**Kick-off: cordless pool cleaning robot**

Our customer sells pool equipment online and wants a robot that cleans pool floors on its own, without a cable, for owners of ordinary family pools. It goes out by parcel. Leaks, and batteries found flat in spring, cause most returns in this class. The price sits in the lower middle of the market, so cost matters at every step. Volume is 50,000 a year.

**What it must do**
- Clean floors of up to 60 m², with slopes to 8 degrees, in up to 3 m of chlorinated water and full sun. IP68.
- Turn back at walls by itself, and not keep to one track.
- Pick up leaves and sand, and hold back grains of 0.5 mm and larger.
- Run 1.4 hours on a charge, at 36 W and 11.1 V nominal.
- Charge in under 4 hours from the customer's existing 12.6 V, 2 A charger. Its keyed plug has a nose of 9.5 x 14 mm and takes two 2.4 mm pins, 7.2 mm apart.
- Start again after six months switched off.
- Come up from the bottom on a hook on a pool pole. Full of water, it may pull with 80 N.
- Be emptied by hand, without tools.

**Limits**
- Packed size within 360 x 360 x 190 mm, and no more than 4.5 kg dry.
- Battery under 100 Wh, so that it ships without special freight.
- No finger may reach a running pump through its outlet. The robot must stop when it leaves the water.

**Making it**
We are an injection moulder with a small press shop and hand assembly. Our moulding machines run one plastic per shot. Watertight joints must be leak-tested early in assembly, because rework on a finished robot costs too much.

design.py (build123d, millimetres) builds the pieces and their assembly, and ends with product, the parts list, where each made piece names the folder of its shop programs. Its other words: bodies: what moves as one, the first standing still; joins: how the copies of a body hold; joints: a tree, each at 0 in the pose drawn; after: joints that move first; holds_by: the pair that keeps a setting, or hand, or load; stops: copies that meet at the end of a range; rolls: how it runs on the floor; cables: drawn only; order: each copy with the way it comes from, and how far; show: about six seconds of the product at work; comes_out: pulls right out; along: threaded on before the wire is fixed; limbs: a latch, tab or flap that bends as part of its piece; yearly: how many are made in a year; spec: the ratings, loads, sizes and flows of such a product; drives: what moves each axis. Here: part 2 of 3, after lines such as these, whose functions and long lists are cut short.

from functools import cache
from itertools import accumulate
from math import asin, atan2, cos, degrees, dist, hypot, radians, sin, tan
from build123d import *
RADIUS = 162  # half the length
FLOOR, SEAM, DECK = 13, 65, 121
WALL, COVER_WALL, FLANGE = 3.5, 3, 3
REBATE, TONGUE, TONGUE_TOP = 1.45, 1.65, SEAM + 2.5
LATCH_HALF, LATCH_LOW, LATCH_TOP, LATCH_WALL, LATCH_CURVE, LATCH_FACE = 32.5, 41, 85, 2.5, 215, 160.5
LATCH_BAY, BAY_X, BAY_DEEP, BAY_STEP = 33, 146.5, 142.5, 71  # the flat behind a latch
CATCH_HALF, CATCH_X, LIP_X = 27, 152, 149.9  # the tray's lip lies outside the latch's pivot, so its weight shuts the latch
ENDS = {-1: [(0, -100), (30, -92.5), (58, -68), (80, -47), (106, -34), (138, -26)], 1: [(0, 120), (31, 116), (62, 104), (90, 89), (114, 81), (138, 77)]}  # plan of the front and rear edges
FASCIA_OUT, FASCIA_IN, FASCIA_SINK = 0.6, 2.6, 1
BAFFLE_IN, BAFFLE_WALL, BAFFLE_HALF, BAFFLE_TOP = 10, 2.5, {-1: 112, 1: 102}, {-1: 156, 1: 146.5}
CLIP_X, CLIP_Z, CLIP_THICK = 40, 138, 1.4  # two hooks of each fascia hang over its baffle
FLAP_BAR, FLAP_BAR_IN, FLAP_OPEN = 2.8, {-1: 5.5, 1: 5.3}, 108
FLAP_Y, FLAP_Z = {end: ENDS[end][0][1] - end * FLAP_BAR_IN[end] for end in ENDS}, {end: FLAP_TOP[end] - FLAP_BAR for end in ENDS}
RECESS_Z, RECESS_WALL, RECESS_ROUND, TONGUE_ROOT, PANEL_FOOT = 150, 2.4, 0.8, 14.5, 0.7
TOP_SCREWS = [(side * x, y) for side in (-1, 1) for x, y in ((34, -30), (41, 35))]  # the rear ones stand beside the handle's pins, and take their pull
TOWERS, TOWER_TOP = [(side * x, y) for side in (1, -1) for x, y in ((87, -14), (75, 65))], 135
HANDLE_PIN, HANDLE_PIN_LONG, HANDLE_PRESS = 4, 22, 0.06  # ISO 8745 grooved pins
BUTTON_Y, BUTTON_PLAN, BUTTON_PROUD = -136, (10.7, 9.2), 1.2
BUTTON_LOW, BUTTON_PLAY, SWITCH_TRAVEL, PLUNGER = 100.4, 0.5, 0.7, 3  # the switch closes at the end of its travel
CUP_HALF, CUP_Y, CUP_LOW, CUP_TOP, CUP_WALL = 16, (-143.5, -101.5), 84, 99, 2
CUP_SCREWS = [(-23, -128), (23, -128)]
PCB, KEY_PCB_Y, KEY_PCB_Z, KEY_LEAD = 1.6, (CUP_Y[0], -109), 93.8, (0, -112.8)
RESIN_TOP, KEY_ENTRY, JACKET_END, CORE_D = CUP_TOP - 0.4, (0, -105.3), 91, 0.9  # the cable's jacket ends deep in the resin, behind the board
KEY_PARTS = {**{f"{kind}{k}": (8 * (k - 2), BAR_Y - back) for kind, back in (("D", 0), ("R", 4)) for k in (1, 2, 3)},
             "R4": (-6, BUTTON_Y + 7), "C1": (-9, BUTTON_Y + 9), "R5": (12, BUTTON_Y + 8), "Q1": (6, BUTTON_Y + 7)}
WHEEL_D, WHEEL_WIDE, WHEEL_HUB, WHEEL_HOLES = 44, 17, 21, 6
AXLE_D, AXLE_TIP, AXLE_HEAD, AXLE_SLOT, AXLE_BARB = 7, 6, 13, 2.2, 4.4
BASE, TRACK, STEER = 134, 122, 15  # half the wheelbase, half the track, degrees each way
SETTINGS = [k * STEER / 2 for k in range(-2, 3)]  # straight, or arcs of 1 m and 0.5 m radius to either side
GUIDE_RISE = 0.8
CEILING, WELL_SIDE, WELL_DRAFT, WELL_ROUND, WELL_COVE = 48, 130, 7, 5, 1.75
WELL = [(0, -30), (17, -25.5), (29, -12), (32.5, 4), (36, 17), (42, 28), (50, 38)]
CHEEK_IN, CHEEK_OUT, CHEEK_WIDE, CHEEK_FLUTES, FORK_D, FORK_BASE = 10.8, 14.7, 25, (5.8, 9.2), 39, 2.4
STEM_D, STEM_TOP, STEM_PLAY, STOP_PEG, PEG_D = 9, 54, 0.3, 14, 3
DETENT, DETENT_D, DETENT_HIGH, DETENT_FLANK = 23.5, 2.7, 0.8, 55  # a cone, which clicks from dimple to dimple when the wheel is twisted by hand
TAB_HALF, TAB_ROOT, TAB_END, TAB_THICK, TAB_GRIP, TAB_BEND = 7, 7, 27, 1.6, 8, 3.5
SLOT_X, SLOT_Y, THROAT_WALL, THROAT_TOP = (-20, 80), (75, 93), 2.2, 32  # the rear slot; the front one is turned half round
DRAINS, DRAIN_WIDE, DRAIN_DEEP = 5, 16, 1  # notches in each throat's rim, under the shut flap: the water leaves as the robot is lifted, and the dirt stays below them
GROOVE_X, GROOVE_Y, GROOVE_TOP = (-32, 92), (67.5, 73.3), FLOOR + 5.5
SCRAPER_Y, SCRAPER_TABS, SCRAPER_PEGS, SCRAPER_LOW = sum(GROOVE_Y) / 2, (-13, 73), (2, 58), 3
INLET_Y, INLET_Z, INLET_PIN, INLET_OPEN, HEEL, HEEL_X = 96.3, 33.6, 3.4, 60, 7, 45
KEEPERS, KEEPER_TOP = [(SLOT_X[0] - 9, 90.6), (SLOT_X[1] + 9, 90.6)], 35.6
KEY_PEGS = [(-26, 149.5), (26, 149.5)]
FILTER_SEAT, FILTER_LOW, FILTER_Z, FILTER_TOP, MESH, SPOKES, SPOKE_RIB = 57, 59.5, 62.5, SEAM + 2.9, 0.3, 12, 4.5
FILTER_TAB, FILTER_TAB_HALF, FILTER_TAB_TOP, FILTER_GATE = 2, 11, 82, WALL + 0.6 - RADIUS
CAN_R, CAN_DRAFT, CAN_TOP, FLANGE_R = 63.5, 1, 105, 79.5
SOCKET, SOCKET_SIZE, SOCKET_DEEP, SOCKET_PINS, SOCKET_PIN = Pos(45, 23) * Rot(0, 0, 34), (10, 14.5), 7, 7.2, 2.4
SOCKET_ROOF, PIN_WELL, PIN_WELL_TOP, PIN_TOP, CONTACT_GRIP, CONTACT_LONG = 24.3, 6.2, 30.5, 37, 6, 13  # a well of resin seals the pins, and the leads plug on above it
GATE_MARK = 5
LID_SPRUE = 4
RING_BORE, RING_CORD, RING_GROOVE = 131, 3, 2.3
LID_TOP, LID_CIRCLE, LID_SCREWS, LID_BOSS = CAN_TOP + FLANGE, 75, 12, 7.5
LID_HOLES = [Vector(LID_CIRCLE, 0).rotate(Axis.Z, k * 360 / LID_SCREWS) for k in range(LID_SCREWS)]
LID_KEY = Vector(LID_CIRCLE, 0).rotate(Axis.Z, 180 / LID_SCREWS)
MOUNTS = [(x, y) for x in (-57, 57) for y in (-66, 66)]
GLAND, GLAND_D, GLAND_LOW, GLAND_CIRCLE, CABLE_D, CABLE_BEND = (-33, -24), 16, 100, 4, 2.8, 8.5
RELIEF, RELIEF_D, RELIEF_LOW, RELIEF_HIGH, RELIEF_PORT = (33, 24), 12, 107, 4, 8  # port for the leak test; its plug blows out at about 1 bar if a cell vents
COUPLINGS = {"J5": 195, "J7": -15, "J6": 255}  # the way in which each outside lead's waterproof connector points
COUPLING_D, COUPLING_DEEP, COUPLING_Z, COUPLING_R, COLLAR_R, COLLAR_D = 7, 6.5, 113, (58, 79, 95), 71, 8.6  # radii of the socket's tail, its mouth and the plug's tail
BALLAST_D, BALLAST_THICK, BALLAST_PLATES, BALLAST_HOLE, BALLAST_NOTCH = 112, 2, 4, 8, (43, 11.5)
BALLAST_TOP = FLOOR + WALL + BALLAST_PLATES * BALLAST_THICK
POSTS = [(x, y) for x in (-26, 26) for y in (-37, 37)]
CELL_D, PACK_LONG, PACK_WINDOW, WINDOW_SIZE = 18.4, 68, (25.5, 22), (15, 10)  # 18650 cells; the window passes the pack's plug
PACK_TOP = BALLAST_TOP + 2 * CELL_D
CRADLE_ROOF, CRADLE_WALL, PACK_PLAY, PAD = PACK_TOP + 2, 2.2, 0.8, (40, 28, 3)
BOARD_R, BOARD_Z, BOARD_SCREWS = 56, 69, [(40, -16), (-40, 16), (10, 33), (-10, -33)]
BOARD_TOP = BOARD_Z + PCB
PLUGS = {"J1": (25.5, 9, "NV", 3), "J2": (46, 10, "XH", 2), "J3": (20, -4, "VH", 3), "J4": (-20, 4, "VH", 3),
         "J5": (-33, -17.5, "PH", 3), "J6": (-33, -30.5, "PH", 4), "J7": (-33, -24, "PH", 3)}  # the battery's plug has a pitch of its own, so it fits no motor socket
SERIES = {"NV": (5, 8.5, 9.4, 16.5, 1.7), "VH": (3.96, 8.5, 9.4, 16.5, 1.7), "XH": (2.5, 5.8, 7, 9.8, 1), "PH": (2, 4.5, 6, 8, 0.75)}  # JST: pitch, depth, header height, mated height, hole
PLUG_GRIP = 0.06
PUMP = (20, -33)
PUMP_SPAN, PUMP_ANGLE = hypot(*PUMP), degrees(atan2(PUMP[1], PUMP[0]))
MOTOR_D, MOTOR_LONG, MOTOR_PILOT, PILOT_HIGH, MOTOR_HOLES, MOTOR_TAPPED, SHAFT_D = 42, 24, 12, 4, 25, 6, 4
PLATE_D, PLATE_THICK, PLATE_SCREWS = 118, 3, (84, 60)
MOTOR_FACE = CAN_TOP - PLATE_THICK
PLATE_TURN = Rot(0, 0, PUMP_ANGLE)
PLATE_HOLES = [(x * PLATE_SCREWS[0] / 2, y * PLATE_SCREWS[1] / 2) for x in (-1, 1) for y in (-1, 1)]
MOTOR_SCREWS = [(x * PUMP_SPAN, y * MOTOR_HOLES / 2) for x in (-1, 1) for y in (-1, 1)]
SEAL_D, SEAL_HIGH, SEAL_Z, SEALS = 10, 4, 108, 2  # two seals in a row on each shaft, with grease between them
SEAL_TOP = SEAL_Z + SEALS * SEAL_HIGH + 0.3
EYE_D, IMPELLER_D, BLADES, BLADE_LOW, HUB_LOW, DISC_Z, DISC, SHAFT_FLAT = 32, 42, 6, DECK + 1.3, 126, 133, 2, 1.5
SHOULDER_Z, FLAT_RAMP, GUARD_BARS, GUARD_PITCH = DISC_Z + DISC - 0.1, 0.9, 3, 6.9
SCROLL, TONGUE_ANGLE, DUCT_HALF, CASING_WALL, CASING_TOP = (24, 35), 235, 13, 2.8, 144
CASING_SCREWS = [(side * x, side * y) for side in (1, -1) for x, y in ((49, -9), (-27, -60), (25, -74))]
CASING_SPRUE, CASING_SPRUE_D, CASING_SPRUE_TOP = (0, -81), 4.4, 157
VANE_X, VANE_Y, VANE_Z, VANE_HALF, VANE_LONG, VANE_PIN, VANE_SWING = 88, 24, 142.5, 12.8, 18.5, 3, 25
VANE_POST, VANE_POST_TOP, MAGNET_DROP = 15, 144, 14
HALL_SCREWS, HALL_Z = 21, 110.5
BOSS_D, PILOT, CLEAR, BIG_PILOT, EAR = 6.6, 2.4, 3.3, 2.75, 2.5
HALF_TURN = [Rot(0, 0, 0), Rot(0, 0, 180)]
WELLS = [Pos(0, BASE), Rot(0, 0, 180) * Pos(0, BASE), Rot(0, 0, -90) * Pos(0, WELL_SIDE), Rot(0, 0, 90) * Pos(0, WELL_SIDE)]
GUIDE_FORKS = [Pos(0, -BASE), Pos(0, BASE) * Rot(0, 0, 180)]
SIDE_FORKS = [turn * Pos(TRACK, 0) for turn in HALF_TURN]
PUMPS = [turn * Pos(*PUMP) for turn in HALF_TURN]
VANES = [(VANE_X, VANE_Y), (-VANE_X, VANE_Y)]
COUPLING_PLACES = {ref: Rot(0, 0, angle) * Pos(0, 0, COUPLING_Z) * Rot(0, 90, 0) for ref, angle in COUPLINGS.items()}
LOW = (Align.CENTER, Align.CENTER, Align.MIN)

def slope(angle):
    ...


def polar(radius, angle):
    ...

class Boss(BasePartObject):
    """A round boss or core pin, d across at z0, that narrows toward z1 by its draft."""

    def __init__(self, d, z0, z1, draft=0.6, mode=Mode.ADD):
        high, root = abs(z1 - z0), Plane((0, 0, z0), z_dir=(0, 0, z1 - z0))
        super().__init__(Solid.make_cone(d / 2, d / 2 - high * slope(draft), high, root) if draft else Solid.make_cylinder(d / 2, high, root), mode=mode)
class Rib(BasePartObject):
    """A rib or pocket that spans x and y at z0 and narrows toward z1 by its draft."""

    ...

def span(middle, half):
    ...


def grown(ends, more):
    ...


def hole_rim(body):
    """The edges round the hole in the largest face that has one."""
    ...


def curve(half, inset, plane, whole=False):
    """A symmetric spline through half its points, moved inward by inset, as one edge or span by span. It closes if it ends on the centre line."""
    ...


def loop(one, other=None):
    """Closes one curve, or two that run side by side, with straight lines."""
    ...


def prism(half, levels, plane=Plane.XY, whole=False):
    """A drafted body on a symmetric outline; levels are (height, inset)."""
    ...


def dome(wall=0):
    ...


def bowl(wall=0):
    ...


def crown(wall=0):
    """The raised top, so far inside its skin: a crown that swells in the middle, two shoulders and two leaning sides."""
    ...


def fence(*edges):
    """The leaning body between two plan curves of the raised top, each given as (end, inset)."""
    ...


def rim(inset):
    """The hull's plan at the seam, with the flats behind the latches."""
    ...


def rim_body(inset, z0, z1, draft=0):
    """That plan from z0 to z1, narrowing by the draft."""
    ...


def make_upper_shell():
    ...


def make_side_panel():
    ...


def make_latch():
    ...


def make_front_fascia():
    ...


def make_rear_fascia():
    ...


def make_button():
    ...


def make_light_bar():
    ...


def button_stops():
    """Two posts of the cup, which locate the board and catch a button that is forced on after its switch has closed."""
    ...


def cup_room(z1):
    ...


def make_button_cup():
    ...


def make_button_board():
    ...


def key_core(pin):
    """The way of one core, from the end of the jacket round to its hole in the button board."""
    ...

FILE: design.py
@cache
def make_potting():  # the resin wets every part and core; it is drawn with pockets round them
    with BuildPart() as resin:
        add(cup_room(RESIN_TOP))
        add([button_stops(), Pos(0, 0, KEY_PCB_Z) * make_button_board()], mode=Mode.SUBTRACT)
        Rib(span(0, 3.1), span(BUTTON_Y, 3.1), KEY_PCB_Z + PCB, CUP_TOP, 0, Mode.SUBTRACT)
        for ref, (x, y) in KEY_PARTS.items():
            Rib(span(x, 1.8 if ref == "Q1" else 0.6), span(y, 1.6 if ref == "Q1" else 1.3), KEY_PCB_Z + PCB, KEY_PCB_Z + PCB + 1.25, 0, Mode.SUBTRACT)
        with Locations(KEY_ENTRY):
            Boss(CABLE_D, JACKET_END, CUP_TOP, 0, Mode.SUBTRACT)
        Rib(span(0, 3.5), grown((KEY_LEAD[1], KEY_ENTRY[1]), 0.5), key_core(1.5)[1].Z - 0.5, JACKET_END, 0, Mode.SUBTRACT)
        Rib(span(0, 3.5), span(KEY_LEAD[1], 0.5), JACKET_END, KEY_PCB_Z, 0, Mode.SUBTRACT)
    return resin.part


@cache
def make_switch():
    with BuildPart() as switch:
        Box(6.2, 6.2, 3.5, align=LOW)
        Rib(span(0, PLUNGER / 2 + 0.05), span(0, PLUNGER / 2 + 0.05), 2 - SWITCH_TRAVEL, 3.5, 0, Mode.SUBTRACT)
    return switch.part


@cache
def make_plunger():  # square, so that its guide keeps it from turning
    with BuildPart() as plunger:
        Rib(span(0, PLUNGER / 2), span(0, PLUNGER / 2), 2, BUTTON_LOW - KEY_PCB_Z - PCB, 0)
    return plunger.part


def wells(wall=0):
    """The four wheel wells, or with wall what they take from the room inside."""
    top, low = CEILING + wall + 2, FLOOR - 3
    well = prism(WELL, [(low, -wall - (CEILING - low) * slope(WELL_DRAFT)), (top, -wall + (top - CEILING) * slope(WELL_DRAFT))], whole=True)
    return [place * well for place in WELLS]


def belly(wall, mouth, cove):
    """The bowl with its wells, so far inside its skin, rounded at their mouths and under their ceilings."""
    with BuildPart() as body:
        add(bowl(wall))
        split(bisect_by=Plane.XY.offset(CEILING + wall), keep=Keep.BOTTOM)
        add(wells(wall), mode=Mode.SUBTRACT)
        fillet([e for well in faces().filter_by(GeomType.BSPLINE) for e in well.edges() if (e @ 0.5).Z < CEILING + wall - 1], mouth)
        Boss(2 * RADIUS + 20, CEILING + wall, SEAM + 1, 0)
        fillet(hole_rim(body), cove)
        add(bowl(wall), mode=Mode.INTERSECT)
    return body.part


def tray_room():
    with BuildPart() as room:
        add(belly(WALL, WALL / 2, WELL_COVE + WALL))
        with Locations(HALF_TURN):
            Rib((BAY_X - WALL * 1.35, 175), span(0, LATCH_BAY + WALL * 1.35), CEILING, SEAM + 1, mode=Mode.SUBTRACT)
    return room.part


def catch_width(more=0):
    with BuildPart() as slab:
        Rib((BAY_X - 1.5, RADIUS), span(0, CATCH_HALF + more), CEILING, SEAM, -3.5)
    return slab.part


def tray_catch():
    """A ramp behind the latch, which swings it out as the top comes down; it ends in the lip."""
    with BuildPart() as ramp:
        with BuildSketch(Plane.XZ):
            Polygon((BAY_X - 1, CEILING), (CATCH_X, CEILING), (CATCH_X, CEILING + 1), (BAY_X - 0.1, SEAM - 0.4), (BAY_X - 1, SEAM - 0.4), align=None)
        extrude(amount=LATCH_HALF, both=True)
        add(catch_width(), mode=Mode.INTERSECT)
    return ramp.part


@cache
def make_tray():
    inside = FLOOR + WALL
    with BuildPart() as works:  # what stands on the floor and on the wells
        with BuildSketch(Plane.XZ):  # collar round the housing
            foot, top = CAN_R + 4.1, CAN_R + 4.1 - (FILTER_LOW - inside) * slope(0.6)
            Polygon((0, inside - 1), (foot + 3, inside - 1), (foot + 3, inside), (foot, inside), (top, FILTER_LOW), (0, FILTER_LOW), align=None)
            fillet(vertices().sort_by_distance((foot, inside))[0], WALL / 2)
        revolve(axis=Axis.Z)
        with Locations(HALF_TURN):  # throats, roofs of the scraper grooves, stops and bearings of the flaps
            Rib(grown(SLOT_X, THROAT_WALL), grown(SLOT_Y, THROAT_WALL), inside - 1, THROAT_TOP)
            Rib(grown(GROOVE_X, THROAT_WALL), grown(GROOVE_Y, THROAT_WALL), inside - 1, GROOVE_TOP + EAR)
            Rib(span(HEEL_X, 1), (SLOT_Y[1] + 1, INLET_Y + 5), inside - 1, INLET_Z - HEEL * sin(radians(INLET_OPEN)) - (INLET_Z - THROAT_TOP) * cos(radians(INLET_OPEN)))
            with Locations(*KEEPERS):
                Boss(7.4, inside - 1, KEEPER_TOP)
            for x, y in KEEPERS:
                Rib(span(x, 1.2), (y + 2, INLET_Y + 4.2), inside - 1, KEEPER_TOP)
                Rib(span(x, 2), span(INLET_Y, INLET_PIN / 2 + 0.2), INLET_Z - INLET_PIN / 2 - 0.1, KEEPER_TOP + 1, -0.6, Mode.SUBTRACT)
            add(tray_catch())
        with Locations(*[Rot(0, 0, angle + turn) for angle in (30, 130, 150) for turn in (0, 180)]):
            Rib((CAN_R + 2.5, 122), span(0, 0.85), inside - 1, inside + 4)
        with Locations(GUIDE_FORKS + SIDE_FORKS):
            Boss(STEM_D + 5.4, CEILING + 1, STEM_TOP)
    with BuildPart() as openings:
        with BuildSketch(Plane.XY.offset(CEILING)), Locations(GUIDE_FORKS):  # steering stop
            SlotArc(Edge.make_circle(STOP_PEG, start_angle=270.5 - STEER, end_angle=269.5 + STEER), PEG_D + 0.25)
        extrude(amount=1.7)
        with Locations(GUIDE_FORKS), Locations(*[polar(DETENT, 90 + angle) for angle in SETTINGS]):
            Boss(DETENT_D + 0.05, CEILING, CEILING + DETENT_HIGH + 0.1, DETENT_FLANK)
        for z, x, half in ((CEILING, (BAY_X - 1.9, LIP_X), CATCH_HALF - 2), (CEILING + 11, (BAY_X - 1.7, BAY_X - 0.4), CATCH_HALF - 2.2)):  # the hollow behind a lip
            with BuildSketch(Plane.XY.offset(z)), Locations((sum(x) / 2, 0)):
                Rectangle(x[1] - x[0], 2 * half)
        hollow = loft(ruled=True, mode=Mode.PRIVATE)
        add([turn * hollow for turn in HALF_TURN])
        with Locations(GUIDE_FORKS + SIDE_FORKS):
            Boss(STEM_D + 0.3, CEILING, STEM_TOP, 0)
        with Locations(SIDE_FORKS), Locations((0, -STOP_PEG)):
            Boss(PEG_D + 0.15, CEILING, CEILING + 1.7, 0)
        with Locations(*KEY_PEGS):
            Boss(5.8, CEILING, CEILING + WALL, 0)
        Boss(2 * CAN_R + 0.8, FLOOR, SEAM, -CAN_DRAFT)
        with Locations(HALF_TURN):
            Rib(SLOT_X, SLOT_Y, FLOOR, THROAT_TOP)
            with Locations((sum(SLOT_X) / 2, 0)), GridLocations((SLOT_X[1] - SLOT_X[0]) / DRAINS, 0, DRAINS, 1):
                Rib(span(0, DRAIN_WIDE / 2), grown(SLOT_Y, THROAT_WALL + 0.2), THROAT_TOP, THROAT_TOP - DRAIN_DEEP, 3)
            Rib(GROOVE_X, GROOVE_Y, FLOOR, GROOVE_TOP)
            for x in SCRAPER_TABS:
                Rib(span(x, 2), span(SCRAPER_Y, 1.4), GROOVE_TOP, GROOVE_TOP + EAR, 0)
            with Locations(*[(x, SCRAPER_Y) for x in SCRAPER_PEGS]):
                Boss(2.2, GROOVE_TOP, GROOVE_TOP + EAR, 0)
            with Locations(*KEEPERS):
                Boss(BIG_PILOT + 0.1, KEEPER_TOP, inside + 1)
    with BuildPart() as tray:
        add([belly(0, WELL_ROUND, WELL_COVE), rim_body(TONGUE, SEAM, TONGUE_TOP)])
        with Locations(HALF_TURN):
            Rib((BAY_X - 0.25, 175), span(0, LATCH_BAY + 0.25), CEILING - 2, SEAM + 1, 0.7, Mode.SUBTRACT)
        add(tray_room(), mode=Mode.SUBTRACT)
        add(rim_body(WALL - 0.25, TONGUE_TOP, FILTER_SEAT, 0.6), mode=Mode.SUBTRACT)  # seat of the filter
        add(works.part)
        add(openings.part, mode=Mode.SUBTRACT)
    return tray.part


def axle_height(steers):
    return WHEEL_D / 2 + GUIDE_RISE * steers


def fork(steers):
    """Drawn at its height above the floor, with its axle along x."""
    axle, base = axle_height(steers), CEILING - FORK_BASE
    with BuildPart() as cheeks:
        with BuildSketch(Plane.YZ):
            Polygon((-CHEEK_WIDE / 2, base), (1 - CHEEK_WIDE / 2, axle - 10), (CHEEK_WIDE / 2 - 1, axle - 10), (CHEEK_WIDE / 2, base), align=None)
            fillet(vertices().group_by(Axis.Y)[0], 8)
        extrude(amount=20, both=True)
        Rib(span(0, CHEEK_OUT), (-20, 20), base, 0, mode=Mode.INTERSECT)
        Rib(span(0, CHEEK_IN), (-20, 20), base, 0, -0.6, Mode.SUBTRACT)
        with Locations(*[(0, side * y) for y in CHEEK_FLUTES for side in (1, -1)]):
            Rib(span(0, CHEEK_IN + 1.6), span(0, 0.8), base, 0, -0.6, Mode.SUBTRACT)
    with BuildPart() as part:
        Boss(FORK_D, CEILING, base)
        add(cheeks.part)
        Boss(STEM_D, CEILING, STEM_TOP + (STEM_PLAY if steers else -0.2))
        with Locations((0, -STOP_PEG)):
            Boss(PEG_D, CEILING, CEILING + 1.5)
        if steers:
            Rib(span(0, TAB_HALF + 1.3), (TAB_ROOT, TAB_END), base - 1, CEILING, 0, Mode.SUBTRACT)
            Rib(span(0, TAB_HALF), (TAB_ROOT - 1, TAB_END), CEILING, CEILING - TAB_THICK)
            Rib(span(0, TAB_HALF - 0.1), (TAB_END - 2.1, TAB_END - 0.1), CEILING - 1, CEILING - TAB_GRIP)  # this lip points to the setting
            with Locations((0, DETENT)):
                Boss(DETENT_D, CEILING, CEILING + DETENT_HIGH, DETENT_FLANK)
        Boss(BIG_PILOT, base, STEM_TOP + 1, 0, Mode.SUBTRACT)
        with Locations(Pos(0, 0, axle) * Rot(0, 90, 0)):
            Boss(AXLE_D + 0.15, 0, 20, 0, Mode.SUBTRACT)
            Boss(AXLE_TIP + 0.15, 0, -20, 0, Mode.SUBTRACT)
    return part.part


@cache
def make_guide_fork():
    return fork(True)


@cache
def make_side_fork():
    return fork(False)


@cache
def make_wheel():
    r, edge, hub, bore = WHEEL_D / 2, WHEEL_WIDE / 2, WHEEL_HUB / 2, AXLE_D / 2 + 0.15
    with BuildPart() as wheel:
        with BuildSketch(Plane.XZ):
            Polygon((bore, 0), (r, 0), (r - 0.15, edge), (r - 2.5, edge), (r - 2.7, 1.25), (6.2, 1.25), (6, hub), (bore + 0.4, hub), (bore + 0.1, hub - 0.4), align=None)
            fillet([v for v in vertices() if v.X > r - 1 and v.Y > 1], 1)
            fillet([v for v in vertices() if abs(v.Y - 1.25) < 0.01], 0.8)
            mirror(about=Plane.XZ)
        revolve(axis=Axis.Z)
        with PolarLocations(13, WHEEL_HOLES):
            Hole(3.2)
    return wheel.part


@cache
def make_axle():
    r, tip, seat = AXLE_D / 2, AXLE_TIP / 2, CHEEK_OUT - 0.05
    with BuildPart() as axle:
        with BuildSketch():
            with BuildLine():
                Polyline((seat + 2.8, 0), (-seat - 4.5, 0), (-seat - 4.5, tip - 0.6), (-seat - 0.6, r), (-seat, r), (-seat, tip), (0.3 - CHEEK_IN, tip), (1 - CHEEK_IN, r),
                         (seat, r), (seat, AXLE_HEAD / 2), (seat + 1.3, AXLE_HEAD / 2))
                RadiusArc((seat + 1.3, AXLE_HEAD / 2), (seat + 2.8, 0), 15)
            make_face()
        revolve(axis=Axis.X)
        with Locations((-seat - 3, 0, r), (-seat - 3, 0, -r)):
            Box(6, 10, AXLE_D - AXLE_BARB, mode=Mode.SUBTRACT)  # the barb stands only on the sides that spring
        for way in (1, -1):
            Rib((-seat - 6, -2), span(0, AXLE_SLOT / 2), 0, 4 * way, -1, Mode.SUBTRACT)
            Rib((0, seat - 0.3), span(0, 0.85), 0, 4 * way, -1, Mode.SUBTRACT)
    return axle.part


@cache
def make_inlet_flap():
    x, top = grown(SLOT_X, THROAT_WALL), THROAT_TOP + 2
    with BuildPart() as flap:
        Rib(x, (SLOT_Y[0] - THROAT_WALL, INLET_Y), THROAT_TOP, top)
        Rib(span(HEEL_X, 6), (INLET_Y - 1, INLET_Y + HEEL), THROAT_TOP, top)
        with Locations((sum(SLOT_X) / 2, 0)), GridLocations(24, 0, 5, 1):
            Rib(span(0, 0.6), (SLOT_Y[0], INLET_Y - 2), top, top + 1.5)
        with Locations(Pos(0, INLET_Y, INLET_Z) * Rot(0, 90, 0)):
            Boss(INLET_PIN, KEEPERS[0][0] - 2.5, KEEPERS[1][0] + 2.5, 0)
        for keeper, way in zip(KEEPERS, (1, -1)):
            Rib((keeper[0] + way * 1.5, keeper[0] + way * 2.9), (INLET_Y - 1, INLET_Y + 2.8), INLET_Z - 0.9, INLET_Z + 0.1)  # locates it along the hinge
    return flap.part


@cache
def make_scraper():
    r, roof, x = 2.7, GROOVE_TOP + EAR, grown(GROOVE_X, -0.5)
    with BuildPart() as scraper:
        with BuildSketch(Plane.YZ.offset(x[0])), Locations((SCRAPER_Y, 0)):
            with Locations((0, GROOVE_TOP - r)):
                Circle(r)
            Polygon((-1.1, GROOVE_TOP - r), (-0.5, SCRAPER_LOW), (0.5, SCRAPER_LOW), (1.1, GROOVE_TOP - r), align=None)
        extrude(amount=x[1] - x[0])
        with BuildSketch(Plane.XZ.offset(-SCRAPER_Y)), Locations(*[(x, roof) for x in SCRAPER_TABS]):  # pull-through barbs
            Polygon((-1.9, -4), (1.9, -4), (1.9, 0), (2.7, 0), (2.7, 0.5), (1, 4), (-1, 4), (-2.7, 0.5), (-2.7, 0), (-1.9, 0), align=None)
        extrude(amount=1.3, both=True)
        with Locations(*[(x, SCRAPER_Y) for x in SCRAPER_PEGS]):
            Boss(2, GROOVE_TOP - 1, roof, 0)
    return scraper.part


@cache
def make_filter_frame():  # the mesh lies on z = 0
    peg, seat, low, top, tab = (z - FILTER_Z for z in (CEILING - 1.5, FILTER_SEAT, FILTER_LOW, FILTER_TOP, FILTER_TAB_TOP))
    bore = CAN_R + 1.6
    with BuildPart() as tabs:  # two fingers lift it by these
        Boss(2 * (bore + FILTER_TAB + 0.2), 0, tab)
        Boss(2 * bore, 0, tab, -0.6, Mode.SUBTRACT)
        Rib(span(0, RADIUS), span(0, FILTER_TAB_HALF), 0, tab, 8, Mode.INTERSECT)
    with BuildPart() as ribs:  # under the spokes, against the suction on a dirty mesh
        with PolarLocations(0, SPOKES, 180 / SPOKES):
            Rib((CAN_R + 5, RADIUS), span(0, 1), low, low - SPOKE_RIB)
        add(rim_body(WALL + 4, low + 1, seat - 4, 0.6), mode=Mode.INTERSECT)
    with BuildPart() as frame:
        add(rim_body(WALL + 0.1, 0, seat, 0.6))
        add(rim_body(WALL + 0.1, 0, top, 0.6))
        add([rim_body(WALL + 2.6, 0, top + 1, -0.6), rim_body(WALL + 2.6, low, seat - 1, -0.6)], mode=Mode.SUBTRACT)
        with BuildSketch(Plane.XY.offset(low)):
            add(rim(14))
            Circle(CAN_R + 10, mode=Mode.SUBTRACT)
            with PolarLocations(110, SPOKES, 180 / SPOKES):
                Rectangle(100, 4.5, mode=Mode.SUBTRACT)
            add(Face(Wire.make_circle(110), [Wire.make_circle(106)]), mode=Mode.SUBTRACT)
        extrude(amount=-low, mode=Mode.SUBTRACT)
        Boss(2 * CAN_R + 12.4, low, low - 3)
        add(ribs.part)
        Boss(2 * CAN_R + 8, low, low - 4, -0.6, Mode.SUBTRACT)
        Boss(2 * bore, low, 0, 0, Mode.SUBTRACT)
        add(tabs.part)
        with Locations(*KEY_PEGS):
            Boss(5.5, low, peg)
            Boss(2.3, peg, low, mode=Mode.SUBTRACT)
        Rib((-20, 20), (-RADIUS, FILTER_GATE), 0, top + 1, -0.6, Mode.SUBTRACT)  # a flat, which keeps the gate's vestige off the tray
        Rib((-20, 20), (-RADIUS, FILTER_GATE), 0, seat - 1, -0.6, Mode.SUBTRACT)
    return frame.part


def mesh_outline():
    with BuildSketch() as cloth:
        add(rim(WALL + 3.5))
        Circle(CAN_R + 5.2, mode=Mode.SUBTRACT)
    return cloth.sketch


@cache
def make_filter_mesh():  # woven polyester, 180 micron, whose edges lie inside the frame's plastic; a plain sheet on its face
    with BuildPart() as mesh:
        extrude(mesh_outline(), MESH)
    return mesh.part


def can_radius(z):
    return CAN_R + (z - FLOOR) * slope(CAN_DRAFT)


def pin_well(wall, top):
    """The well round both charging pins, with so much of its wall."""
    with BuildPart() as well:
        with BuildSketch(Plane.XY.offset(SOCKET_ROOF)):
            SlotCenterToCenter(SOCKET_PINS, PIN_WELL + 2 * wall, rotation=90)
        extrude(amount=top - SOCKET_ROOF, taper=1 if wall else -1)
    return well.part

@cache
def make_housing():
    groove, inside = span((RING_BORE + RING_CORD) / 2, 2), FLOOR + WALL
    with BuildPart() as housing:
        with BuildSketch(Plane.XZ):
            Polygon((0, FLOOR), (CAN_R, FLOOR), (can_radius(CAN_TOP - 5), CAN_TOP - 5), (groove[1] + 1.5, CAN_TOP - 5), (groove[1] + 2.7, CAN_TOP - FLANGE), (FLANGE_R, CAN_TOP - FLANGE), (FLANGE_R, CAN_TOP),
                    (groove[1], CAN_TOP), (groove[1] - 0.05, CAN_TOP - RING_GROOVE), (groove[0] + 0.05, CAN_TOP - RING_GROOVE), (groove[0], CAN_TOP),
                    (can_radius(CAN_TOP) - WALL + 0.5, CAN_TOP), (can_radius(CAN_TOP) - WALL, CAN_TOP - 0.5), (can_radius(inside) - WALL, inside), (0, inside), align=None)
            fillet([v for v in vertices() if v.X > 50 and v.Y < inside + 1], 1.2)
        revolve(axis=Axis.Z)
        with PolarLocations(0, LID_SCREWS, 180 / LID_SCREWS):  # these ribs hold the filter's inner ring down
            Rib((CAN_R, CAN_R + 7.5), span(0, 1.1), CAN_TOP - 4, FILTER_Z + MESH + 0.3)
        with Locations(*LID_HOLES):
            Boss(CLEAR, CAN_TOP - FLANGE, CAN_TOP, 0, Mode.SUBTRACT)
        with Locations(LID_KEY):
            Boss(3, CAN_TOP, CAN_TOP + 2.5)  # clocks the lid
        with Locations(*POSTS):
            Boss(BALLAST_HOLE - 0.8, inside, BALLAST_TOP - 0.3)
            Boss(PILOT, BALLAST_TOP, inside, mode=Mode.SUBTRACT)
        with Locations(SOCKET):
            across, along = (span(0, size / 2) for size in SOCKET_SIZE)
            Rib(grown(across, 1.7), grown(along, 1.7), inside, SOCKET_ROOF)
            add(pin_well(1.5, PIN_WELL_TOP) - pin_well(0, PIN_WELL_TOP))
            Rib(across, along, FLOOR, FLOOR + SOCKET_DEEP, mode=Mode.SUBTRACT)
            Rib((across[0] - 1, across[0] + 2.2), span(0, 0.9), FLOOR + SOCKET_DEEP + 1, FLOOR)  # keys the charger's plug
            with GridLocations(0, SOCKET_PINS, 1, 2):
                Boss(SOCKET_PIN + 2, FLOOR + SOCKET_DEEP, FLOOR + SOCKET_DEEP - 1, 25)
                add(make_charging_pin(), mode=Mode.SUBTRACT)
        with BuildSketch(Plane.XY.offset(FLOOR)):  # the ring round the gate
            Circle(GATE_MARK / 2 + 0.7)
            Circle(GATE_MARK / 2 - 0.3, mode=Mode.SUBTRACT)
        extrude(amount=0.3, mode=Mode.SUBTRACT)
    return housing.part


@cache
def make_pin_potting():
    with BuildPart() as resin:
        add(pin_well(0, PIN_WELL_TOP - 0.5))
        with GridLocations(0, SOCKET_PINS, 1, 2):
            Boss(SOCKET_PIN, SOCKET_ROOF, PIN_WELL_TOP, 0, Mode.SUBTRACT)
    return resin.part


@cache
def make_pin_contact():  # crimped to its lead; its four spring leaves grip the pin
    with BuildPart() as contact:
        Boss(SOCKET_PIN + 1.4, -CONTACT_GRIP, CONTACT_LONG - CONTACT_GRIP, 0)
        Boss(SOCKET_PIN - PLUG_GRIP, -CONTACT_GRIP, 0, 0, Mode.SUBTRACT)
        chamfer(edges().group_by(Axis.Z)[0].sort_by(SortBy.RADIUS)[0], 0.4)
        with PolarLocations(0, 2, 0, 180):
            Rib(span(0, SOCKET_PIN), span(0, 0.2), -CONTACT_GRIP, 0, 0, Mode.SUBTRACT)
    return contact.part


@cache
def make_charging_pin():
    with BuildPart() as pin:
        with BuildSketch(Plane.XZ):
            Polygon(*charging_pin_profile(), align=None)
        revolve(axis=Axis.Z)
    return pin.part


def charging_pin_profile():
    r, low, collar, top = SOCKET_PIN / 2, FLOOR + 1, FLOOR + SOCKET_DEEP + 1.3, PIN_TOP
    return [(0, low), (r - 0.4, low), (r, low + 0.5), (r, collar), (r + 0.8, collar + 0.2), (r + 0.8, collar + 1), (r, collar + 1.2), (r, top - 0.3), (r - 0.3, top), (0, top)]


def coupling_clip():
    """Two forks, one on each side of a socket's collar; the shell's deck shuts them."""
    with BuildPart() as clip:
        with Locations((COLLAR_R, 0)), GridLocations(4.4, 0, 2, 1):
            Rib(span(0, 1.05), span(0, COUPLING_D / 2 + 2.2), LID_TOP - 1, COUPLING_Z + 2.5)
        with BuildSketch(Plane.YZ.offset(COLLAR_R)), Locations((0, COUPLING_Z)):
            Circle(COUPLING_D / 2)
            Polygon((-COUPLING_D / 2, 0), (COUPLING_D / 2, 0), (COUPLING_D / 2 + 0.6, 3), (-COUPLING_D / 2 - 0.6, 3), align=None)
        extrude(amount=5, both=True, mode=Mode.SUBTRACT)
    return clip.part


@cache
def make_lid():
    lip = can_radius(CAN_TOP) - WALL - 0.2
    with BuildPart() as lid:
        with BuildSketch(Plane.XY.offset(CAN_TOP)):
            Circle(FLANGE_R)
            for x, y in MOUNTS[:2]:
                SlotCenterToCenter(2 * hypot(x, y), 14, rotation=degrees(atan2(y, x)))
        extrude(amount=FLANGE)
        Boss(2 * lip, CAN_TOP, CAN_TOP - 3, 3)
        Boss(2 * lip - 4.4, CAN_TOP, CAN_TOP - 3, -1, Mode.SUBTRACT)
        with Locations(PLATE_TURN):
            with Locations(*PLATE_HOLES):
                Boss(BOSS_D, LID_TOP, LID_TOP + 6.3)
                Boss(PILOT, CAN_TOP, LID_TOP + 4.3, mode=Mode.SUBTRACT)
            with Locations(*MOTOR_SCREWS):  # domes over the heads
                Boss(11, LID_TOP, LID_TOP + 2.2)
                Boss(6.4, CAN_TOP, CAN_TOP + 2.8, mode=Mode.SUBTRACT)
        with Locations(PUMPS):
            Boss(SEAL_D + 5.6, LID_TOP, SEAL_TOP)
            Boss(SEAL_D - 0.15, SEAL_Z, SEAL_TOP, -0.5, Mode.SUBTRACT)
            Boss(SEAL_D + 0.8, SEAL_TOP, SEAL_TOP - 0.8, 30, Mode.SUBTRACT)
            Boss(MOTOR_PILOT + 0.3, CAN_TOP, MOTOR_FACE + PILOT_HIGH + 0.3, mode=Mode.SUBTRACT)
            Boss(SHAFT_D + 2, CAN_TOP, SEAL_Z, 0, Mode.SUBTRACT)
        Boss(LID_SPRUE, LID_TOP, SEAL_TOP, 1.5)  # the stump of its sprue
        with Locations(GLAND):
            Boss(GLAND_D + 5, CAN_TOP, GLAND_LOW - 2)
            Boss(GLAND_D + 0.1, LID_TOP, GLAND_LOW, mode=Mode.SUBTRACT)
            Boss(GLAND_D + 1.4, LID_TOP, LID_TOP - 1.3, 30, Mode.SUBTRACT)
            Boss(GLAND_D - 3, GLAND_LOW - 2, GLAND_LOW, 0, Mode.SUBTRACT)  # passes the leads' plugs
        with Locations(RELIEF):
            top = RELIEF_LOW + RELIEF_HIGH
            Boss(RELIEF_D + 5, LID_TOP, top)
            Boss(RELIEF_D, top, RELIEF_LOW, mode=Mode.SUBTRACT)
            Boss(RELIEF_D + 0.8, top, top - 0.8, 30, Mode.SUBTRACT)
            Boss(RELIEF_PORT, CAN_TOP, RELIEF_LOW, 0, Mode.SUBTRACT)
        with Locations(*[Rot(0, 0, angle) for angle in COUPLINGS.values()]):
            add(coupling_clip())
        with Locations(*MOUNTS):
            Boss(BOSS_D + 4, LID_TOP, LID_TOP + 1.5)  # centres the housing on a boss of the shell
            Boss(BOSS_D + 0.3, LID_TOP, LID_TOP + 1.5, -10, Mode.SUBTRACT)
            Boss(CLEAR, CAN_TOP, LID_TOP, 0, Mode.SUBTRACT)
        with Locations(*LID_HOLES):  # screwed from below, so that housing, battery and board come off while the pumps stay
            Boss(BOSS_D, LID_TOP, LID_TOP + LID_BOSS)
            Boss(PILOT, CAN_TOP, LID_TOP + LID_BOSS, 0.5, Mode.SUBTRACT)
        with Locations(LID_KEY):
            Boss(CLEAR, CAN_TOP, LID_TOP, 0, Mode.SUBTRACT)
    return lid.part


GLAND_HOLES = [Vector(GLAND) + Vector(polar(GLAND_CIRCLE, angle)) for angle in (120, 240, 0)]


@cache
def make_cable_seal():  # threaded onto the three short leads before their inner plugs are crimped
    with BuildPart() as seal:
        with Locations(GLAND):
            Boss(GLAND_D + 1.3, GLAND_LOW + 1.5, LID_TOP, 0)
            Boss(GLAND_D + 1.3, GLAND_LOW + 1.5, GLAND_LOW, 35)
        chamfer(edges().sort_by(Axis.Z)[-1], 0.5)
        with Locations(*GLAND_HOLES):
            Boss(CABLE_D, GLAND_LOW, LID_TOP, 0, Mode.SUBTRACT)
    return seal.part


@cache
def make_relief_plug():
    with BuildPart() as plug:
        Boss(RELIEF_D + 0.9, 1, RELIEF_HIGH, 0)
        Boss(RELIEF_D + 0.9, 1, 0, 35)
        Boss(RELIEF_D + 4, RELIEF_HIGH, RELIEF_HIGH + 1.5, 5)
        Boss(RELIEF_D - 5, RELIEF_HIGH + 1.5, 2.5, 5, Mode.SUBTRACT)
    return plug.part


def coupling_nose(more):
    """A plug's nose in section, with its keying flat."""
    with BuildSketch(Plane.XY.offset(COUPLING_R[1])) as nose:
        Circle(2.4 + more)
        with Locations((0, 3 + more)):
            Rectangle(6, 2, mode=Mode.SUBTRACT)
    return nose.sketch


@cache
def make_coupling_socket():
    tail, mouth, _ = COUPLING_R
    with BuildPart() as socket:
        Boss(COUPLING_D, tail + 6, mouth, 0)
        Boss(COUPLING_D, tail + 6, tail, 12)
        Boss(COLLAR_D, COLLAR_R - 1, COLLAR_R + 1, 0)
        extrude(coupling_nose(0), COUPLING_DEEP + 0.5, dir=(0, 0, -1), mode=Mode.SUBTRACT)
    return socket.part


@cache
def make_coupling_plug():
    _, mouth, tail = COUPLING_R
    with BuildPart() as plug:
        Boss(COUPLING_D, mouth, tail - 6, 0)
        Boss(COUPLING_D, tail - 6, tail, 12)
        extrude(coupling_nose(PLUG_GRIP / 2), COUPLING_DEEP - 0.7, dir=(0, 0, -1))
        extrude(faces().sort_by(Axis.Z)[0], 0.7, taper=30)
    return plug.part


def ballast_outline():
    """Its notch clears the charging pocket."""
    with BuildSketch() as plate:
        Circle(BALLAST_D / 2)
        with Locations(SOCKET * Pos(BALLAST_NOTCH[0] - SOCKET.position.length, 0)):
            RectangleRounded(30, 2 * BALLAST_NOTCH[1], 2, align=(Align.MIN, Align.CENTER), mode=Mode.SUBTRACT)
        fillet([v for v in vertices() if v.X > 0 and v.Y > 1 and hypot(v.X, v.Y) > BALLAST_D / 2 - 0.1], 2)
    return plate.sketch


@cache
def make_ballast_plate():
    with BuildPart() as plate:
        extrude(ballast_outline(), BALLAST_THICK)
        with Locations(*POSTS):
            Hole(BALLAST_HOLE / 2)
    return plate.part


@cache
def make_battery():  # three cells in series, two in parallel, with end caps and protection board
    with BuildPart() as pack:
        with BuildSketch(Plane.YZ), Locations((0, CELL_D)):
            with GridLocations(CELL_D - 0.1, CELL_D - 0.1, 3, 2):
                Circle(CELL_D / 2)
            Rectangle(2 * CELL_D, CELL_D)
        extrude(amount=PACK_LONG / 2 - 1.5, both=True)
        with BuildSketch(Plane.YZ.offset(PACK_LONG / 2 - 3), Plane.YZ.offset(-PACK_LONG / 2)), Locations((0, CELL_D)):
            RectangleRounded(3 * CELL_D, 2 * CELL_D, CELL_D / 2 - 1)
        extrude(amount=3)
    return pack.part


@cache
def make_battery_pad():
    with BuildPart() as pad:
        with BuildSketch():
            RectangleRounded(*PAD[:2], 3)
        extrude(amount=PAD[2])
    return pad.part


@cache
def make_cradle():
    x, y, roof = span(0, PACK_LONG / 2 + PACK_PLAY), span(0, 1.5 * CELL_D + PACK_PLAY), CRADLE_ROOF + CRADLE_WALL
    with BuildPart() as room:
        Rib(x, y, BALLAST_TOP, CRADLE_ROOF)
        fillet(edges().filter_by_position(Axis.Z, BALLAST_TOP + 1, roof), CRADLE_WALL / 2)
    with BuildPart() as cradle:
        Rib(grown(x, CRADLE_WALL), grown(y, CRADLE_WALL), BALLAST_TOP + 1, roof)
        fillet(edges().filter_by_position(Axis.Z, BALLAST_TOP + 2, roof), 1.5 * CRADLE_WALL)
        with BuildSketch(Plane.XY.offset(BALLAST_TOP)):
            RectangleRounded(2 * x[1] + 3 * CRADLE_WALL + 0.1, 2 * POSTS[-1][1] + 10, 8)
            with Locations(*BOARD_SCREWS):
                Circle(5.5)
        extrude(amount=EAR)
        fillet(hole_rim(cradle), CRADLE_WALL / 2)
        with Locations(*BOARD_SCREWS):
            Boss(BOSS_D + 1.4, BALLAST_TOP + 1, BOARD_Z)
        for post in BOARD_SCREWS:
            tie = [(post[0] * 0.89, post[0]), span(post[1], 2)] if abs(post[0]) > x[1] else [span(post[0], 2), (post[1] * 0.89, post[1])]
            Rib(*tie, BALLAST_TOP + 1, roof - 1)
        add(room.part, mode=Mode.SUBTRACT)
        with Locations(*BOARD_SCREWS):
            Boss(4.4, BALLAST_TOP, BOARD_Z - 9, mode=Mode.SUBTRACT)
            Boss(PILOT, BOARD_Z, BOARD_Z - 10, mode=Mode.SUBTRACT)
        with Locations(*POSTS):
            Boss(CLEAR, BALLAST_TOP, BALLAST_TOP + EAR, 0, Mode.SUBTRACT)
        with BuildSketch(Plane.XY.offset(CRADLE_ROOF)):
            add(lead_slots()[0])
        extrude(amount=CRADLE_WALL, mode=Mode.SUBTRACT)
    return cradle.part


def lead_slots():
    """Ways for the battery's leads and for the charging leads, wide enough for their plugs."""
    with BuildSketch() as slots:
        with Locations(PACK_WINDOW):
            RectangleRounded(*WINDOW_SIZE, 1.5)
        with Locations(SOCKET * Pos(-2, 0)):
            SlotCenterToCenter(SOCKET_PINS, 7, rotation=90)
    return slots.faces().sort_by(Axis.X)


@cache
def make_desiccant():
    with BuildPart() as bag:
        Box(11, 22, 6, align=LOW)
        fillet(edges().group_by(Axis.Z)[-1], 2.5)
    return bag.part


@cache
def make_main_board():
    with BuildPart() as board:
        with BuildSketch():
            Circle(BOARD_R)
            add(lead_slots(), mode=Mode.SUBTRACT)
            with Locations(*BOARD_SCREWS):
                Circle(1.6, mode=Mode.SUBTRACT)
            for x, y, series, ways in PLUGS.values():
                with Locations((x, y)), GridLocations(SERIES[series][0], 0, ways, 1):
                    Circle(SERIES[series][4] / 2, mode=Mode.SUBTRACT)
        extrude(amount=PCB)
    return board.part


@cache
def make_header(series, ways):
    pitch, deep, high, _, hole = SERIES[series]
    with BuildPart() as header:
        Box(pitch * (ways - 1) + 4.4, deep, high, align=LOW)
        with Locations((0, 0, 2)):
            Box(pitch * (ways - 1) + 3, deep - 1.4, high, align=LOW, mode=Mode.SUBTRACT)
        with Locations((0, deep / 2, 2)):
            Box(1.2, 2, high, align=LOW, mode=Mode.SUBTRACT)
        with GridLocations(pitch, 0, ways, 1):
            Rib(span(0, hole / 3), span(0, hole / 3), 0, -3.4, 0)
    return header.part


@cache
def make_plug(series, ways):
    pitch, deep, _, mated, _ = SERIES[series]
    with BuildPart() as plug:
        with Locations((0, 0, 2)):
            Box(pitch * (ways - 1) + 3, deep - 1.4 + PLUG_GRIP, mated - 2, align=LOW)
            with Locations((0, deep / 2 - 0.6)):
                Box(1.1, 1.2, mated - 2, align=LOW)
    return plug.part


@cache
def make_motor_plate():  # backs the lid against the water's pressure, and spreads the motors' heat over it
    with BuildPart() as plate:
        with BuildSketch():
            Circle(PLATE_D / 2)
            with Locations(Vector(GLAND).rotate(Axis.Z, -PUMP_ANGLE)):
                Circle(GLAND_D / 2 + 3, mode=Mode.SUBTRACT)
            with Locations(Vector(RELIEF).rotate(Axis.Z, -PUMP_ANGLE)):
                Circle(RELIEF_PORT / 2, mode=Mode.SUBTRACT)
        extrude(amount=PLATE_THICK)
        with GridLocations(2 * PUMP_SPAN, 0, 2, 1):
            Hole(MOTOR_PILOT / 2 + 0.1)
        with Locations(*PLATE_HOLES, *MOTOR_SCREWS):
            Hole(CLEAR / 2)
    return plate.part


@cache
def make_stator():  # the can with its winding and two ball bearings; its face is z = 0
    with BuildPart() as can:
        Boss(MOTOR_D, 0, -MOTOR_LONG, 0)
        chamfer(edges().filter_by(GeomType.CIRCLE), 0.8)
        Boss(MOTOR_PILOT, 0, PILOT_HIGH, 0)
        Boss(21, -5, 4 - MOTOR_LONG, 0, Mode.SUBTRACT)
        Boss(SHAFT_D + 0.06, PILOT_HIGH, 1 - MOTOR_LONG, 0, Mode.SUBTRACT)
        with GridLocations(0, MOTOR_HOLES, 1, 2):
            Boss(3, 0, -MOTOR_TAPPED, 0, Mode.SUBTRACT)
    return can.part


@cache
def make_rotor():  # magnet and shaft, with two flats and an M3 end; its shoulder stops the nut from crushing the impeller
    seat, shoulder = HUB_LOW - MOTOR_FACE, SHOULDER_Z - MOTOR_FACE
    with BuildPart() as rotor:
        Boss(SHAFT_D, 1.1 - MOTOR_LONG, shoulder, 0)
        Boss(20, -5.1, 4.1 - MOTOR_LONG, 0)
        Boss(3, shoulder, shoulder + 5, 0)
        chamfer(edges().filter_by(GeomType.CIRCLE).filter_by_position(Axis.Z, shoulder, shoulder).sort_by(SortBy.RADIUS)[-1], 0.3)
        chamfer(edges().sort_by(Axis.Z)[-1], 0.4)
        with BuildSketch(Plane.XZ):  # the flats run out in ramps, which ease the seals' lips and seat the impeller
            Polygon((SHAFT_D / 2, seat), (SHAFT_D, seat), (SHAFT_D, shoulder), (SHAFT_FLAT, shoulder), (SHAFT_FLAT, seat + FLAT_RAMP), align=None)
            mirror(about=Plane.YZ)
        extrude(amount=SHAFT_D, both=True, mode=Mode.SUBTRACT)
    return rotor.part


@cache
def make_shaft_seal():
    with BuildPart() as seal:
        with BuildSketch(Plane.XZ):
            r, lip = SEAL_D / 2 + 0.1, SHAFT_D / 2
            Polygon((lip + 0.5, 0), (r - 0.3, 0), (r, 0.5), (r, SEAL_HIGH), (r - 1, SEAL_HIGH), (r - 1, 1.2), (lip + 1.3, 1.2), (lip + 1.3, 3.5), (lip + 0.5, 3.5), (lip, 3), (lip, 2.6), (lip + 0.5, 1.4), align=None)
        revolve(axis=Axis.Z)
    return seal.part


@cache
def make_impeller():  # turns anticlockwise from above, so its blades sweep back
    with BuildPart() as impeller:
        Boss(IMPELLER_D, DISC_Z, DISC_Z + DISC, 0)
        Boss(9, DISC_Z, HUB_LOW)
        for z, thick in ((DISC_Z, 1.8), (BLADE_LOW, 1.5)):
            with BuildSketch(Plane.XY.offset(z)):
                SlotArc(Edge.make_three_point_arc(polar(10, 0), polar(15.5, -20), polar(IMPELLER_D / 2 - 1.2, -42)), thick)
        blade = loft(ruled=True, mode=Mode.PRIVATE)
        with PolarLocations(0, BLADES):
            add(blade)
        with BuildSketch(Plane.XY.offset(HUB_LOW)):
            Circle(SHAFT_D / 2 + 0.12)
            Rectangle(2 * SHAFT_FLAT + 0.24, 5, mode=Mode.INTERSECT)
        extrude(amount=DISC_Z + DISC - HUB_LOW, taper=0.6, mode=Mode.SUBTRACT)
        lead = SHAFT_D / 2 - SHAFT_FLAT
        with BuildSketch(Plane.XY.offset(HUB_LOW)):
            Circle(SHAFT_D / 2 + lead + 0.1)
            Rectangle(SHAFT_D, 6, mode=Mode.INTERSECT)
        extrude(amount=FLAT_RAMP, taper=degrees(atan2(lead, FLAT_RAMP)), mode=Mode.SUBTRACT)
    return impeller.part


def scroll(end, wall, z0, z1, corner=0):
    """One pump's scroll and duct, wall outside the waterway, with this round at its roof."""
    sections, mouth = [], -abs(ENDS[end][0][1]) - 3 + wall
    for z in (z0, z1):
        out = wall - (z - DECK) * slope(1)
        start = TONGUE_ANGLE + 3 + 6 * out
        angles = [start + (540 - start) * k / 12 for k in range(13)]
        radius = [SCROLL[0] + (SCROLL[1] - SCROLL[0]) * (a - TONGUE_ANGLE) / (540 - TONGUE_ANGLE) + out for a in angles]
        spiral = [Vector(*PUMP, z) + Vector(polar(r, a)) for r, a in zip(radius, angles)]
        land = spiral[0] + Vector(polar(1.6, TONGUE_ANGLE + 10 + 10 * out))
        corners = [spiral[-1], (-DUCT_HALF - out, mouth, z), (DUCT_HALF + out, mouth, z), land, spiral[0]]
        sections.append(Wire([Edge.make_spline(spiral, parameters=list(range(13))), *(Edge.make_line(a, b) for a, b in zip(corners, corners[1:]))]))
    body = Solid.make_loft(sections, ruled=True)
    return HALF_TURN[end > 0] * (body.fillet(corner, body.edges().group_by(Axis.Z)[-1]) if corner else body)


def baffle(end):
    """The screen behind a fascia's louvres, which keeps leaves off the vanes; the water passes over it and round its ends."""
    low, high = DECK - 12, BAFFLE_TOP[end]
    lean = (high - low) * slope(0.7)
    with BuildPart() as screen:
        add(Solid.make_loft([loop(*(curve(ENDS[end], inset, Plane.XY.offset(z)) for inset in (BAFFLE_IN + less, BAFFLE_IN + BAFFLE_WALL + 0.3 - less))) for z, less in ((low, 0), (high, lean))], ruled=True))
        add(crown(COVER_WALL + 3.5), mode=Mode.INTERSECT)
        Rib(span(0, BAFFLE_HALF[end]), span(0, RADIUS), low - 1, high + 1, 1, Mode.INTERSECT)
        with GridLocations(2 * CLIP_X, 0, 2, 1):
            Rib(span(0, CLIP_THICK / 2 + 0.25), span(0, RADIUS), CLIP_Z - 0.3, high + 1, -6, Mode.SUBTRACT)  # takes a hook of the fascia
    return screen.part


@cache
def make_pump_casing():
    with BuildPart() as casing:
        add([scroll(end, CASING_WALL, DECK - 4, CASING_TOP, 1.5 * CASING_WALL) for end in ENDS] + [baffle(end) for end in ENDS])
        with BuildSketch(Plane.XY.offset(DECK - 4)):
            for x, y in CASING_SCREWS:
                inner = (x * 0.3, y) if abs(y) > 50 else (x * 0.7, y * 2.2)
                SlotCenterPoint(((x + inner[0]) / 2, (y + inner[1]) / 2), (x, y), 9)
            SlotCenterToCenter(30, 20, rotation=PUMP_ANGLE)
            with Locations(*CASING_SCREWS):
                Circle(CLEAR / 2, mode=Mode.SUBTRACT)
        extrude(amount=4 + EAR)
        add([scroll(end, 0, DECK - 5, CASING_TOP - CASING_WALL, CASING_WALL / 2) for end in ENDS], mode=Mode.SUBTRACT)
        for end in ENDS:  # bars keep fingers from the impeller
            with Locations(HALF_TURN[end > 0] * Pos(0, 10.5 - abs(ENDS[end][0][1]))), GridLocations(GUARD_PITCH, 0, GUARD_BARS, 1):
                Rib(span(0, 1), span(0, 4), CASING_TOP - 1, DECK - 4)
        add(fence((-1, FASCIA_IN + 0.3), (1, FASCIA_IN + 0.3)), mode=Mode.INTERSECT)
        add(dome(), mode=Mode.SUBTRACT)
        for end in ENDS:  # two ribs shut each flap's bar into its jaws
            with GridLocations(12, 0, 2, 1):
                Rib(span(0, 1), (FLAP_Y[end] - end * (FLAP_BAR / 2 + 0.3), ENDS[end][0][1] - end * (BAFFLE_IN + 1)), CASING_TOP, FLAP_Z[end] + 2.5)
        with Locations(CASING_SPRUE):
            Boss(CASING_SPRUE_D, CASING_TOP - 1, CASING_SPRUE_TOP, 1.5)  # the stump of its sprue
    return casing.part


@cache
def make_vane():  # hangs from its origin
    with BuildPart() as vane:
        Rib(span(0, VANE_HALF), (-1, 1), 0, -VANE_LONG, 0)
        Cylinder(VANE_PIN / 2, 2 * VANE_POST + 4, rotation=(0, 90, 0))
        with Locations(Plane.XZ.location * Pos(0, -MAGNET_DROP)):
            for way in (1, -1):
                Boss(8.6, 0, 2.3 * way)
            Boss(6.15, -1.3, 2.3, 0, Mode.SUBTRACT)
    return vane.part


@cache
def make_magnet():
    with BuildPart() as magnet:
        Boss(6, 0, 3, 0)
        chamfer(edges().filter_by(GeomType.CIRCLE), 0.2)
    return magnet.part


@cache
def make_hall_sensor():
    with BuildPart() as sensor:
        with BuildSketch():
            SlotCenterToCenter(HALL_SCREWS, 8, rotation=90)
            with GridLocations(0, HALL_SCREWS, 1, 2):
                Circle(CLEAR / 2, mode=Mode.SUBTRACT)
        extrude(amount=-EAR)
        Rib((-6, 6), (-6, 6), -EAR, 6.3, 0)
    return sensor.part


@cache
def make_screw(d, long, head, high, point):
    """A pan head screw with a cross recess."""
    with BuildPart() as screw:
        with BuildSketch(Plane.XZ):
            Polygon((0, -long), (0.3 if point > 1 else d / 2 - point, -long), (d / 2, point - long), (d / 2, 0), (head / 2, 0), (head / 2, high * 0.55), (head * 0.32, high), (0, high), align=None)
        revolve(axis=Axis.Z)
        with PolarLocations(0, 2, 0, 180):
            Rib(span(0, head * 0.26), span(0, 0.35), high, high * 0.4, 0, Mode.SUBTRACT)
    return screw.part


@cache
def make_ring(bore, outside, thick):
    with BuildPart() as ring:
        Boss(outside, 0, thick, 0)
        Hole(bore / 2)
    return ring.part


@cache
def make_nut():
    with BuildPart() as nut:
        with BuildSketch():
            RegularPolygon(2.75, 6, major_radius=False)
        extrude(amount=2.4)
        Boss(5.2, 2.4, 4, 14)
        Hole(1.5)
    return nut.part


@cache
def make_handle_pin():  # its three ridges rise to 4.2 and bite into the handle; drawn plain
    with BuildPart() as pin:
        Boss(HANDLE_PIN, 0, HANDLE_PIN_LONG, 0)
        chamfer(edges().filter_by(GeomType.CIRCLE), 0.4)
    return pin.part


@cache
def make_o_ring():
    with BuildPart() as ring:
        Torus((RING_BORE + RING_CORD) / 2, RING_CORD / 2)
    return ring.part


# Places of the screws: the head's seat, with the shank along -z
FLIP = Rot(180, 0, 0)
SCREWS = {
    "Cradle screw": [Pos(x, y, BALLAST_TOP + EAR) for x, y in POSTS],
    "Board screw": [Pos(x, y, BOARD_TOP) for x, y in BOARD_SCREWS],
    "Plate screw": [PLATE_TURN * Pos(x, y, MOTOR_FACE) * FLIP for x, y in PLATE_HOLES],
    "Lid screw": [Pos(at.X, at.Y, CAN_TOP - FLANGE) * FLIP for at in LID_HOLES],
    "Cup screw": [Pos(x, y, CUP_TOP - EAR) * FLIP for x, y in CUP_SCREWS],
    "Sensor screw": [Pos(x, y + side * HALL_SCREWS / 2, HALL_Z - EAR) * FLIP for x, y in VANES for side in (1, -1)],
    "Mount screw": [Pos(x, y, CAN_TOP) * FLIP for x, y in MOUNTS],
    "Casing screw": [Pos(x, y, DECK + EAR) for x, y in CASING_SCREWS],
    "Top screw": [Pos(x, y, RECESS_Z - COVER_WALL) * FLIP for x, y in TOP_SCREWS],
    "Cover screw": [Pos(x, y, TOWER_TOP - EAR) * FLIP for x, y in TOWERS],
}
LONG_SCREWS = ("Lid screw", "Mount screw", "Top screw", "Cover screw")
WASHER = 1  # DIN 9021, 4.3 x 12
WASHERS = [*(place * Pos(0, 0, STEM_TOP + STEM_PLAY) for place in GUIDE_FORKS), *(place * Pos(0, 0, STEM_TOP) for place in SIDE_FORKS),
           *(turn * Pos(x, y, KEEPER_TOP) for turn in HALF_TURN for x, y in KEEPERS)]
AXLES = [place * Pos(0, 0, axle_height(steers)) for forks, steers in ((GUIDE_FORKS, True), (SIDE_FORKS, False)) for place in forks]
PIN_PLACES = [SOCKET * Pos(0, side * SOCKET_PINS / 2) for side in (1, -1)]
SOCKETS = {ref: Pos(x, y, BOARD_TOP) for ref, (x, y, _, _) in PLUGS.items()}

if __name__ == "__main__":
    screw, long_screw = (make_screw(2.9, long, 5.5, 2.4, 2.3) for long in (9.5, 13))
    assembly = Compound(children=[
        Pos() * make_tray(),  # Tray-1
        *[place * make_guide_fork() for place in GUIDE_FORKS],  # Guide fork
        *[place * make_side_fork() for place in SIDE_FORKS],  # Side fork
        *[place * Rot(0, 90, 0) * make_wheel() for place in AXLES],  # Wheel
        *[place * make_axle() for place in AXLES],  # Axle
        *[turn * make_scraper() for turn in HALF_TURN],  # Scraper
        *[turn * make_inlet_flap() for turn in HALF_TURN],  # Inlet flap
        *[place * make_ring(4.3, 12, WASHER) for place in WASHERS],  # Washer
        *[place * Pos(0, 0, WASHER) * make_screw(3.5, 9.5, 6.6, 2.9, 2.8) for place in WASHERS],  # Tray screw
        Pos(0, 0, FILTER_Z) * make_filter_frame(),  # Filter frame-1
        Pos(0, 0, FILTER_Z) * make_filter_mesh(),  # Filter mesh-1
        Pos() * make_upper_shell(),  # Upper shell-1
        *[turn * make_side_panel() for turn in HALF_TURN],  # Side panel
        *[turn * make_latch() for turn in HALF_TURN],  # Latch
        Pos() * make_button(),  # Button-1
        Pos() * make_light_bar(),  # Light bar-1
        Pos() * make_button_cup(),  # Button cup-1
        Pos(0, 0, KEY_PCB_Z) * make_button_board(),  # Button board-1
        Pos(0, BUTTON_Y, KEY_PCB_Z + PCB) * make_switch(),  # Switch-1
        Pos(0, BUTTON_Y, KEY_PCB_Z + PCB) * make_plunger(),  # Switch plunger-1
        Pos() * make_potting(),  # Potting-1
        *[Pos(x, y, HALL_Z) * make_hall_sensor() for x, y in VANES],  # Hall sensor
        *[Pos(x, y, VANE_Z) * make_vane() for x, y in VANES],  # Vane
        *[Pos(x, y + 1.3, VANE_Z - MAGNET_DROP) * Rot(90, 0, 0) * make_magnet() for x, y in VANES],  # Magnet
        Pos() * make_housing(),  # Housing-1
        *[place * make_charging_pin() for place in PIN_PLACES],  # Charging pin
        SOCKET * make_pin_potting(),  # Pin potting-1
        *[place * Pos(0, 0, PIN_TOP) * make_pin_contact() for place in PIN_PLACES],  # Pin contact
        *[Pos(0, 0, FLOOR + WALL + k * BALLAST_THICK) * make_ballast_plate() for k in range(BALLAST_PLATES)],  # Ballast plate
        Pos(0, 0, BALLAST_TOP) * make_battery(),  # Battery-1
        Pos(0, 0, PACK_TOP) * make_battery_pad(),  # Battery pad-1
        Pos() * make_cradle(),  # Battery cradle-1
        Pos(-47, -8, BALLAST_TOP) * make_desiccant(),  # Desiccant-1
        Pos(0, 0, BOARD_Z) * make_main_board(),  # Main board-1
        SOCKETS["J1"] * make_header("NV", 3),  # Battery socket-1
        SOCKETS["J2"] * make_header("XH", 2),  # Charge socket-1
        *[SOCKETS[ref] * make_header("VH", 3) for ref in ("J3", "J4")],  # Motor socket
        *[SOCKETS[ref] * make_header("PH", 3) for ref in ("J5", "J7")],  # Sensor socket
        SOCKETS["J6"] * make_header("PH", 4),  # Button socket-1
        SOCKETS["J1"] * make_plug("NV", 3),  # Battery plug-1
        SOCKETS["J2"] * make_plug("XH", 2),  # Charge plug-1
        *[SOCKETS[ref] * make_plug("VH", 3) for ref in ("J3", "J4")],  # Motor plug
        *[SOCKETS[ref] * make_plug("PH", 3) for ref in ("J5", "J7")],  # Sensor plug
        SOCKETS["J6"] * make_plug("PH", 4),  # Button plug-1
        Pos(0, 0, CAN_TOP - RING_GROOVE / 2) * make_o_ring(),  # O-ring-1
        Pos() * make_lid(),  # Housing lid-1
        Pos() * make_cable_seal(),  # Cable seal-1
        Pos(*RELIEF, RELIEF_LOW) * make_relief_plug(),  # Relief plug-1
        *[place * make_coupling_socket() for place in COUPLING_PLACES.values()],  # Lead socket
        *[place * make_coupling_plug() for place in COUPLING_PLACES.values()],  # Lead plug
        *[place * Pos(0, 0, SEAL_Z + k * SEAL_HIGH) * make_shaft_seal() for k in range(SEALS) for place in PUMPS],  # Shaft seal
        PLATE_TURN * Pos(0, 0, MOTOR_FACE) * make_motor_plate(),  # Motor plate-1

        *[place * PLATE_TURN * Pos(0, 0, MOTOR_FACE) * make_stator() for place in PUMPS],  # Motor stator
        *[place * Pos(0, 0, MOTOR_FACE) * make_rotor() for place in PUMPS],  # Motor rotor
        *[PLATE_TURN * Pos(x, y, CAN_TOP) * make_screw(3, 8, 5.6, 2.4, 0.35) for x, y in MOTOR_SCREWS],  # Motor screw
        *[turn * Pos(*PUMP) * make_impeller() for turn in HALF_TURN],  # Impeller
        *[place * Pos(0, 0, DISC_Z + DISC) * make_nut() for place in PUMPS],  # Impeller nut
        Pos() * make_pump_casing(),  # Pump casing-1
        Pos() * make_front_fascia(),  # Front fascia-1
        Pos() * make_rear_fascia(),  # Rear fascia-1
